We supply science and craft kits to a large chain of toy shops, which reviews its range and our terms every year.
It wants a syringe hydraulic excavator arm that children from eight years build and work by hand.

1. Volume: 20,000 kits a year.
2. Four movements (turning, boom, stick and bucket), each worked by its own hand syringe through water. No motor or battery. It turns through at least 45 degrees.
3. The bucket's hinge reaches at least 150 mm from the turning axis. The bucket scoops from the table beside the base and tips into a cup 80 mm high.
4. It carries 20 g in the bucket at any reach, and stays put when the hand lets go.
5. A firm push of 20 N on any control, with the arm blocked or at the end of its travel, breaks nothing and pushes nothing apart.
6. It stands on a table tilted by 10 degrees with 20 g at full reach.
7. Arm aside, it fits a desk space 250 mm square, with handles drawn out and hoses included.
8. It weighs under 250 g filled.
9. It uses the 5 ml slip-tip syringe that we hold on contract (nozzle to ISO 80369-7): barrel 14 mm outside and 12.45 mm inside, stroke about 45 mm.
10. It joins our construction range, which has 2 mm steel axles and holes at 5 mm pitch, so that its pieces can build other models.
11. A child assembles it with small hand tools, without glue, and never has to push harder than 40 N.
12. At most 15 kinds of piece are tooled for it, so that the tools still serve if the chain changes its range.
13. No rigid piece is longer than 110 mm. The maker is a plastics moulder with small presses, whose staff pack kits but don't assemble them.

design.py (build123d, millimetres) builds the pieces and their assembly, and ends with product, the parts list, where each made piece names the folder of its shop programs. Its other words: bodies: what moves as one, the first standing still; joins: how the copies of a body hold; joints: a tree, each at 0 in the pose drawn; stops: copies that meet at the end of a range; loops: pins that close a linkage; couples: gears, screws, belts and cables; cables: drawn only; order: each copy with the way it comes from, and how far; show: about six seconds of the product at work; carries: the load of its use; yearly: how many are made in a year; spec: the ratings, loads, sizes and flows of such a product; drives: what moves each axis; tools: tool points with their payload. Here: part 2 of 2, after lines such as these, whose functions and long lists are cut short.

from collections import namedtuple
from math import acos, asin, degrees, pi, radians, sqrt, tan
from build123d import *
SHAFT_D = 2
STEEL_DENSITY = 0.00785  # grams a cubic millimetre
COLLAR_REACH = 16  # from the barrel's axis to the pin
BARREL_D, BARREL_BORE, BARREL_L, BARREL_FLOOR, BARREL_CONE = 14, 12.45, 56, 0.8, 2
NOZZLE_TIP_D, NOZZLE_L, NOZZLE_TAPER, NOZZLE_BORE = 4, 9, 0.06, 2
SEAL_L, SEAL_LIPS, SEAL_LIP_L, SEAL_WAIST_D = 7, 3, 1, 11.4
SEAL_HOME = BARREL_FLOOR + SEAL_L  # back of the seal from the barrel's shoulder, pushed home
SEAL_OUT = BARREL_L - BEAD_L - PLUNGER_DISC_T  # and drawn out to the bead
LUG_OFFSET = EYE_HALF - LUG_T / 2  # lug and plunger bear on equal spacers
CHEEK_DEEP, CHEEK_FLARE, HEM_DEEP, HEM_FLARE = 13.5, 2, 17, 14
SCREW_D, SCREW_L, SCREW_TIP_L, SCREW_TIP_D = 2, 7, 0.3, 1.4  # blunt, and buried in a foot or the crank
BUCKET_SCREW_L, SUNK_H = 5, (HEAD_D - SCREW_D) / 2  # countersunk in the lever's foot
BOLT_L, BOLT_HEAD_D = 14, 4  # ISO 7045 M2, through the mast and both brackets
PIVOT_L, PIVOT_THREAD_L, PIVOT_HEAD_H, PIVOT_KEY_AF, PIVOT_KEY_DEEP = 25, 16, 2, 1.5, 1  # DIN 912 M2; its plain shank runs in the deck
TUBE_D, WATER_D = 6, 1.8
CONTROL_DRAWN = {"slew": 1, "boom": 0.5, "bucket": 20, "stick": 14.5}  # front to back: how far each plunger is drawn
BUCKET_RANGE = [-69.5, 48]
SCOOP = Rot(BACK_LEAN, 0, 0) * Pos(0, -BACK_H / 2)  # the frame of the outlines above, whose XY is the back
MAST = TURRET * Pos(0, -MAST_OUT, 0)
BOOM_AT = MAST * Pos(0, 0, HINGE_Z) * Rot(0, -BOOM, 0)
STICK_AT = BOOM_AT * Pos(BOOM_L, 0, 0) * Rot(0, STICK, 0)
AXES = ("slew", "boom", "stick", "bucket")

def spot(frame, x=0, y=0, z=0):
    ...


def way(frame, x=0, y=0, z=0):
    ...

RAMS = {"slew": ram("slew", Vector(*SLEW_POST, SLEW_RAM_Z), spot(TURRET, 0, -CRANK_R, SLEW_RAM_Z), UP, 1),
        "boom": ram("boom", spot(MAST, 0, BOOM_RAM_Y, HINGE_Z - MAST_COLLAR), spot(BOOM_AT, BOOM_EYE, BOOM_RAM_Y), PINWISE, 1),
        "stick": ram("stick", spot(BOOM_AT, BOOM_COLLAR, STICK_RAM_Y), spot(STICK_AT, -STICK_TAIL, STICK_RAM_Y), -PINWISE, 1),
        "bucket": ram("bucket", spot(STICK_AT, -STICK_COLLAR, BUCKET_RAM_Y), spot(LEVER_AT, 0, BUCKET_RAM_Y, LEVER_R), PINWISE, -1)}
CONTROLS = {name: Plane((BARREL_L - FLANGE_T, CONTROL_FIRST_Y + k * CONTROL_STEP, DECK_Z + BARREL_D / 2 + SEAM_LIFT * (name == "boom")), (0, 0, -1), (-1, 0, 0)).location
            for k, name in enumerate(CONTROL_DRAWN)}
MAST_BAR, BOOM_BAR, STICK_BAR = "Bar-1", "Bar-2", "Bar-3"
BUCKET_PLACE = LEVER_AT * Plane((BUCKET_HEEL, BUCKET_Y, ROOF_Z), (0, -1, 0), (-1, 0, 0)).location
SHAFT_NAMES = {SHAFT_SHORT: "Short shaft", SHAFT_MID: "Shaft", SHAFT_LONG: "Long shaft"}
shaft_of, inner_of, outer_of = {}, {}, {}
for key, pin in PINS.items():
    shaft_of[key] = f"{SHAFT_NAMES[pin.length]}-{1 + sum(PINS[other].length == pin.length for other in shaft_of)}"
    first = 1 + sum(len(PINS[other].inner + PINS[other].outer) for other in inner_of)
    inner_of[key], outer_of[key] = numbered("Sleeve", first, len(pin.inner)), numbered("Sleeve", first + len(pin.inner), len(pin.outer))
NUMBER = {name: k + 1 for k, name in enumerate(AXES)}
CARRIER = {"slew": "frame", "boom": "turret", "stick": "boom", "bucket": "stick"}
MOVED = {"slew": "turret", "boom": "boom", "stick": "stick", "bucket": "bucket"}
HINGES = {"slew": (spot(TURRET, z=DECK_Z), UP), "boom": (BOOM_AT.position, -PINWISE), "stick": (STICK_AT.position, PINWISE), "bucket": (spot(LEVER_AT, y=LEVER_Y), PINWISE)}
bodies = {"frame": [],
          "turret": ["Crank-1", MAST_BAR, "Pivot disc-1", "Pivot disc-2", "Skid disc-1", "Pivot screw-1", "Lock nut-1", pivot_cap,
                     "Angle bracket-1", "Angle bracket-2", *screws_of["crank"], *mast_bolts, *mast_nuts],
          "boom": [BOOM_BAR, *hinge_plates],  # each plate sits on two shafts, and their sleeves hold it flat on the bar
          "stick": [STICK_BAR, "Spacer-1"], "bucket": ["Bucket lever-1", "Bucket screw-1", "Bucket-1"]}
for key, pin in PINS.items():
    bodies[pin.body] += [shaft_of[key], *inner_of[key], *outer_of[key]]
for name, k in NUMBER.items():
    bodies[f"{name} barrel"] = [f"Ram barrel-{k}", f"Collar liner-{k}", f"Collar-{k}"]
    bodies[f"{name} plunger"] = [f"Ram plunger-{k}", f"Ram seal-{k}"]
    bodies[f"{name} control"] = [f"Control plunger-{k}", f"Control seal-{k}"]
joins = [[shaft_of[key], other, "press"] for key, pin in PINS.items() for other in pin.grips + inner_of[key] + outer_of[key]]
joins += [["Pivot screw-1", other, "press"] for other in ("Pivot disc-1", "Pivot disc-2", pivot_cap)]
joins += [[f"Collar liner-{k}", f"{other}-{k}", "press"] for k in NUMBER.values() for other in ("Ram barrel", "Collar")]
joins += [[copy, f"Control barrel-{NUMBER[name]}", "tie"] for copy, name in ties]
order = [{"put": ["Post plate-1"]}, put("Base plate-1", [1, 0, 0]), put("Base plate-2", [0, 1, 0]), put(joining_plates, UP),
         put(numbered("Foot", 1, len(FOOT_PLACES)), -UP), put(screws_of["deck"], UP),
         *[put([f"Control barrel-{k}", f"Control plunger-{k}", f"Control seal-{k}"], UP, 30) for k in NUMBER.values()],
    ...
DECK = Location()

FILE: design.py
TUBE_WAYS = {
    "slew": [("frame", DECK, (78, 45, 17), (0.7, -0.7, -0.2)), ("frame", DECK, (82, 9, 18), (-0.1, -1, 0.2)), ("frame", DECK, (69, -31, 24), (-0.7, -0.7, 0)),
             ("frame", DECK, (34, -39, 23), (-0.95, 0.3, 0)), ("frame", DECK, (11, -21, 24), (-0.55, 0.8, 0.05)), ("frame", DECK, (4, -5, 25), (-0.2, 1, 0.1)),
             ("slew barrel", DECK, (9, 15, 29), (0.7, 0.7, 0.25))],
    "boom": [("frame", DECK, (79, 85, 20), (0.75, -0.65, -0.05))],
    "stick": [("frame", DECK, (92, 153, 29), (0.4, -0.8, 0.45)), ("turret", MAST, (-16, 33, 66), (0.05, -0.65, 0.75)), ("stick barrel", MAST, (-14, -12, 103), (0.05, -0.55, 0.85))],
    "bucket": [("frame", DECK, (108, 107, 39), (0.45, -0.6, 0.6)), ("turret", MAST, (-6, 21, 105), (-0.2, -0.15, 0.95)), ("boom", BOOM_AT, (15, 19, 43), (0.65, 0, 0.75)),
               ("bucket barrel", STICK_AT, (-73, 15, 12), (0.85, -0.05, 0.5))],
}


def between_nozzles(name):
    r, tip = RAMS[name], -BARREL_CONE - NOZZLE_L
    free = [(body, spot(frame, *point), way(frame, *heading)) for body, frame, point, heading in TUBE_WAYS[name]]
    return [("frame", spot(CONTROLS[name], z=tip), (1, 0, 0)), *free, (f"{name} barrel", spot(r.barrel, z=tip), r.along)]


def tube(name):
    """Silicone, 3 x 6, thick enough not to kink, stretched over both nozzles; cut for the longest pose: slew 235, boom 90, stick 245, bucket 360."""
    ends = [("frame", spot(CONTROLS[name], z=-BARREL_CONE), (1, 0, 0)), (f"{name} barrel", spot(RAMS[name].barrel, z=-BARREL_CONE), RAMS[name].along)]
    return {"d": TUBE_D, "finish": "#e6e2d6 silicone", "through": [ends[0], *between_nozzles(name), ends[1]]}


def water(name):
    """The column of water in a tube, which links the two pistons."""
    nose = -SEAL_L - BARREL_CONE
    ends = [(f"{name} control", spot(CONTROLS[name], z=SEAL_HOME + CONTROL_DRAWN[name] + nose), (1, 0, 0)), (f"{name} plunger", spot(RAMS[name].plunger, z=nose), RAMS[name].along)]
    return {"d": WATER_D, "finish": "clear", "through": [ends[0], *between_nozzles(name), ends[1]]}


def travel(name, angle):
    """How far a ram has run out when its joint has turned by angle."""
    r, (at, axis) = RAMS[name], HINGES[name]
    eye = at + (r.eye - at).rotate(Axis((0, 0, 0), axis), angle)
    return sqrt((eye - r.pivot).length ** 2 - COLLAR_REACH ** 2) - sqrt((r.eye - r.pivot).length ** 2 - COLLAR_REACH ** 2)


def swing(name, run):
    """By how much a joint turns when its ram runs out by run."""
    r, (at, axis) = RAMS[name], HINGES[name]
    a, b = ((point - at).cross(axis).length for point in (r.pivot, r.eye))
    drawn = sqrt((r.eye - r.pivot).length ** 2 - COLLAR_REACH ** 2)
    start, end = (acos((a ** 2 + b ** 2 - length ** 2 - COLLAR_REACH ** 2) / (2 * a * b)) for length in (drawn, drawn + run))
    return degrees(end - start)


# Slew, boom and stick hold less than one stroke of water: the ram's piston bottoms at one end and the control's at the other, before either reaches its bead
BOTTOMING = {name: [-RAMS[name].drawn, min(CONTROL_DRAWN[name], SEAL_OUT - SEAL_HOME - RAMS[name].drawn)] for name in AXES[:3]}
RANGES = {**{name: [round(swing(name, run), 2) for run in runs] for name, runs in BOTTOMING.items()}, "bucket": BUCKET_RANGE}
STROKES = {name: [round(travel(name, angle), 2) for angle in RANGES[name]] for name in AXES}
LEVERS = {name: min(travel(name, angle + 0.5) - travel(name, angle - 0.5) for angle in RANGES[name]) / radians(1) / 1000 for name in AXES}  # metres, the least in each range
BEST_LEVERS = {name: max(travel(name, angle + 1) - travel(name, angle) for angle in range(*map(int, RANGES[name]))) / radians(1) / 1000 for name in AXES}  # and the greatest
PAYLOAD_KG = 0.02
HAND, SUCTION, SEAL_DRAG = 20, 12, 3  # newtons: a firm push, the air's weight on a piston, and one seal's friction, which holds the pose; estimated
RATED, PEAK = SUCTION - SEAL_DRAG, HAND - 2 * SEAL_DRAG  # a ram pulls or pushes with the first, and only pushes with the second
SPEEDS = {"slew": 30, "boom": 40, "stick": 30, "bucket": 60}  # degrees a second: a stroke takes up to two seconds
RAM_SYRINGE, CONTROL_SYRINGE = "syringe 5 ml Luer slip, plunger cross-drilled, as hydraulic cylinder", "syringe 5 ml Luer slip"
product = {
    "name": "Syringe hydraulic excavator kit",
    "yearly": 20000,
    "pieces": {
        "Base plate": {"folder": "base_plate", "material": "ABS", "finish": "#f2b405 plastic"},
        "Post plate": {"folder": "post_plate", "material": "ABS", "finish": "#f2b405 plastic"},
        "Foot": {"folder": "foot", "material": "ABS", "finish": "#e3bc08 plastic"},
        "Bar": {"folder": "bar", "material": "ABS", "finish": "#f5a005 plastic"},
        "Crank": {"folder": "crank", "material": "ABS", "finish": "#f5a005 plastic"},
        "Angle bracket": {"folder": "angle_bracket", "material": "ABS", "finish": "#2277ad plastic"},
        "Bucket lever": {"folder": "bucket_lever", "material": "ABS", "finish": "#2277ad plastic"},
        "Lozenge plate": {"folder": "lozenge_plate", "material": "steel DC01", "finish": "#6e6b66 nickel"},
        "Pivot disc": {"folder": "pivot_disc", "material": "acetal (POM)", "finish": "#eadfd2 plastic"},
        "Skid disc": {"folder": "skid_disc", "material": "acetal (POM)", "finish": "#eadfd2 plastic"},
        "Collar": {"folder": "collar", "material": "ABS", "finish": "#bdbdb6 plastic"},
        "Sleeve": {"folder": "sleeve", "material": "LDPE", "finish": "#e06a24 plastic"},
        "Bucket": {"folder": "bucket", "material": "ABS", "finish": "#dcd8c6 plastic"},
        "Collar liner": {"bought": "silicone tube 13 x 16, 40 Shore A, cut to 16", "material": "silicone", "finish": "#eeece4 silicone", "grams": 1.2},
        "Ram barrel": {"bought": RAM_SYRINGE, "material": "PP", "finish": "clear", "grams": 1.9},
        "Ram plunger": {"bought": RAM_SYRINGE, "material": "PP", "finish": "#e4e1da plastic", "grams": 1.7},  # the kit's maker drills the eye in a jig
        "Ram seal": {"bought": RAM_SYRINGE, "material": "rubber", "finish": "black rubber", "grams": 0.8},  # its lips are drawn as the bore squeezes them
        "Control barrel": {"bought": CONTROL_SYRINGE, "material": "PP", "finish": "clear", "grams": 1.9},
        "Control plunger": {"bought": CONTROL_SYRINGE, "material": "PP", "finish": "#e4e1da plastic", "grams": 1.7},
        "Control seal": {"bought": CONTROL_SYRINGE, "material": "rubber", "finish": "black rubber", "grams": 0.8},
        "Cable tie": {"bought": "cable tie 1.8 x 100, nylon, 36 N", "material": "PA6", "finish": "#eeebe2 plastic", "grams": 0.15},
        "Seam cable tie": {"bought": "cable tie 1.8 x 100, nylon, 36 N", "material": "PA6", "finish": "#eeebe2 plastic", "grams": 0.15},  # the same tie in a longer loop
        **{name: {"bought": f"model axle {SHAFT_D} x {length}, hard-drawn spring wire, nickel-plated", "material": "spring steel", "finish": "nickel",
                  "grams": round(STEEL_DENSITY * pi * SHAFT_D ** 2 / 4 * length, 2)} for length, name in SHAFT_NAMES.items()},
        "Screw": {"bought": f"TAPPING {SCREW_D}x{SCREW_L}"},
        "Bucket screw": {"bought": f"countersunk cross-head tapping screw for plastics {SCREW_D} x {BUCKET_SCREW_L}", "material": "steel", "finish": "zinc steel", "grams": 0.13,
                         "threads": [{"male": True, "d": SCREW_D, "pitch": -0.9, "from": [0, 0, -SUNK_H], "to": [0, 0, -BUCKET_SCREW_L]}]},
        "Pivot screw": {"bought": f"socket cap screw M{SCREW_D} x {PIVOT_L}, thread {PIVOT_THREAD_L} long, DIN 912", "material": "steel", "finish": "zinc steel", "grams": 0.7,
                        "threads": [{"male": True, "d": SCREW_D, "pitch": 0.4, "from": [0, 0, PIVOT_THREAD_L - PIVOT_L], "to": [0, 0, -PIVOT_L]}]},
        "Lock nut": {"bought": f"ISO10511 M{SCREW_D}"},
        "Mast bolt": {"bought": f"ISO7045 M{SCREW_D}x{BOLT_L}"},
        "Nut": {"bought": f"ISO4032 M{SCREW_D}"},
        "Spacer": {"bought": "round spacer M2 x 3, bore 2.2, outside 4, nylon", "material": "PA6", "finish": "#eeebe2 plastic", "grams": 0.03},
    },
    "bodies": bodies,
    "joints": [{"name": name, "type": "hinge", "on": CARRIER[name], "moves": MOVED[name], "at": HINGES[name][0], "axis": HINGES[name][1], "range": RANGES[name]} for name in AXES]
    + [{"name": f"{name} collar", "type": "hinge", "on": CARRIER[name], "moves": f"{name} barrel", "at": r.pivot - r.out * LUG_OFFSET, "axis": r.out} for name, r in RAMS.items()]
    + [{"name": f"{name} ram", "type": "slide", "on": f"{name} barrel", "moves": f"{name} plunger", "at": r.plunger.position, "axis": r.along, "range": STROKES[name]} for name, r in RAMS.items()]
    + [{"name": f"{name} control", "type": "slide", "on": "frame", "moves": f"{name} control", "at": spot(CONTROLS[name], z=SEAL_HOME + drawn), "axis": [1, 0, 0], "range": STROKES[name]} for name, drawn in CONTROL_DRAWN.items()],
    "stops": [{"joint": "bucket", "at": at, "between": [copy, STICK_BAR]} for at, copy in zip(BUCKET_RANGE, (inner_of["lever eye"][0], "Bucket lever-1"))]
    + [{"joint": name, "at": at, "between": [f"{syringe} seal-{NUMBER[name]}", f"{syringe} barrel-{NUMBER[name]}"]} for name in BOTTOMING for at, syringe in zip(RANGES[name], ("Ram", "Control"))],
    "loops": [{"between": [f"{name} plunger", MOVED[name]], "at": r.eye, "axis": r.out} for name, r in RAMS.items()],
    "couples": [{"follows": f"{name} control", "drive": f"{name} ram", "ratio": 1, "cable": True} for name in AXES],
    "drives": [{"joint": name, "by": [f"Ram barrel-{k}", f"Ram plunger-{k}"], "rated": round(RATED * LEVERS[name], 2), "peak": round(PEAK * LEVERS[name], 2), "speed": SPEEDS[name]} for name, k in NUMBER.items()],
    "tools": [{"on": "Bucket-1", "at": spot(BUCKET_PLACE * SCOOP, z=CHEEK_DEEP / 2), "payload_kg": PAYLOAD_KG}],
    "joins": joins,
    # Supply: the hand, through four closed water circuits, each with 4.6 to 6.2 ml in its two barrels, at up to 1.6 bar; letting go is the stop. There are no electrics.
    # Front control to slew ram, second to boom ram, third to bucket ram, rear to stick ram, each by one tube, stroke for stroke.
    "cables": [tube(name) for name in AXES] + [water(name) for name in AXES],
    "order": order,  # last, each circuit is filled and bled and its tube pushed on, which has no step
    "show": [{"move": {"slew": -45, "stick": -28, "bucket": -55}, "seconds": 1.2}, {"move": {"boom": -41}, "seconds": 1},
             {"move": {"stick": -5, "bucket": 35}, "seconds": 1}, {"move": {"boom": -5}, "seconds": 1}, {"move": {"slew": 0}, "seconds": 1},
             {"move": {"stick": -25, "bucket": -65}, "seconds": 0.8}, {"move": {"boom": 0, "stick": 0, "bucket": 0}, "seconds": 0.8}],
    "carries": [{"on": ["Bucket-1"], "newtons": PAYLOAD_KG * 9.81}],
    "spec": {"grams": 157,  # estimated: about 205 g filled, less 48 g of tubes and water
             "loads": [{"on": "Bucket-1", "newtons": PAYLOAD_KG * 9.81, "way": [0, 0, -1]}, *[{"joint": f"{name} control", "newtons": HAND} for name in AXES],
                       *[{"joint": name, "newton_metres": round(max(HAND * LEVERS[name], PEAK * BEST_LEVERS[name]), 2)} for name in AXES]],  # a firm push that stalls the joint, anywhere in its range
             "flows": [{"of": "water", "bar": 1.6, "in": spot(CONTROLS[name], z=-NOZZLE_L), "out": spot(RAMS[name].barrel, z=-NOZZLE_L), "bore": WATER_D} for name in AXES]},
}
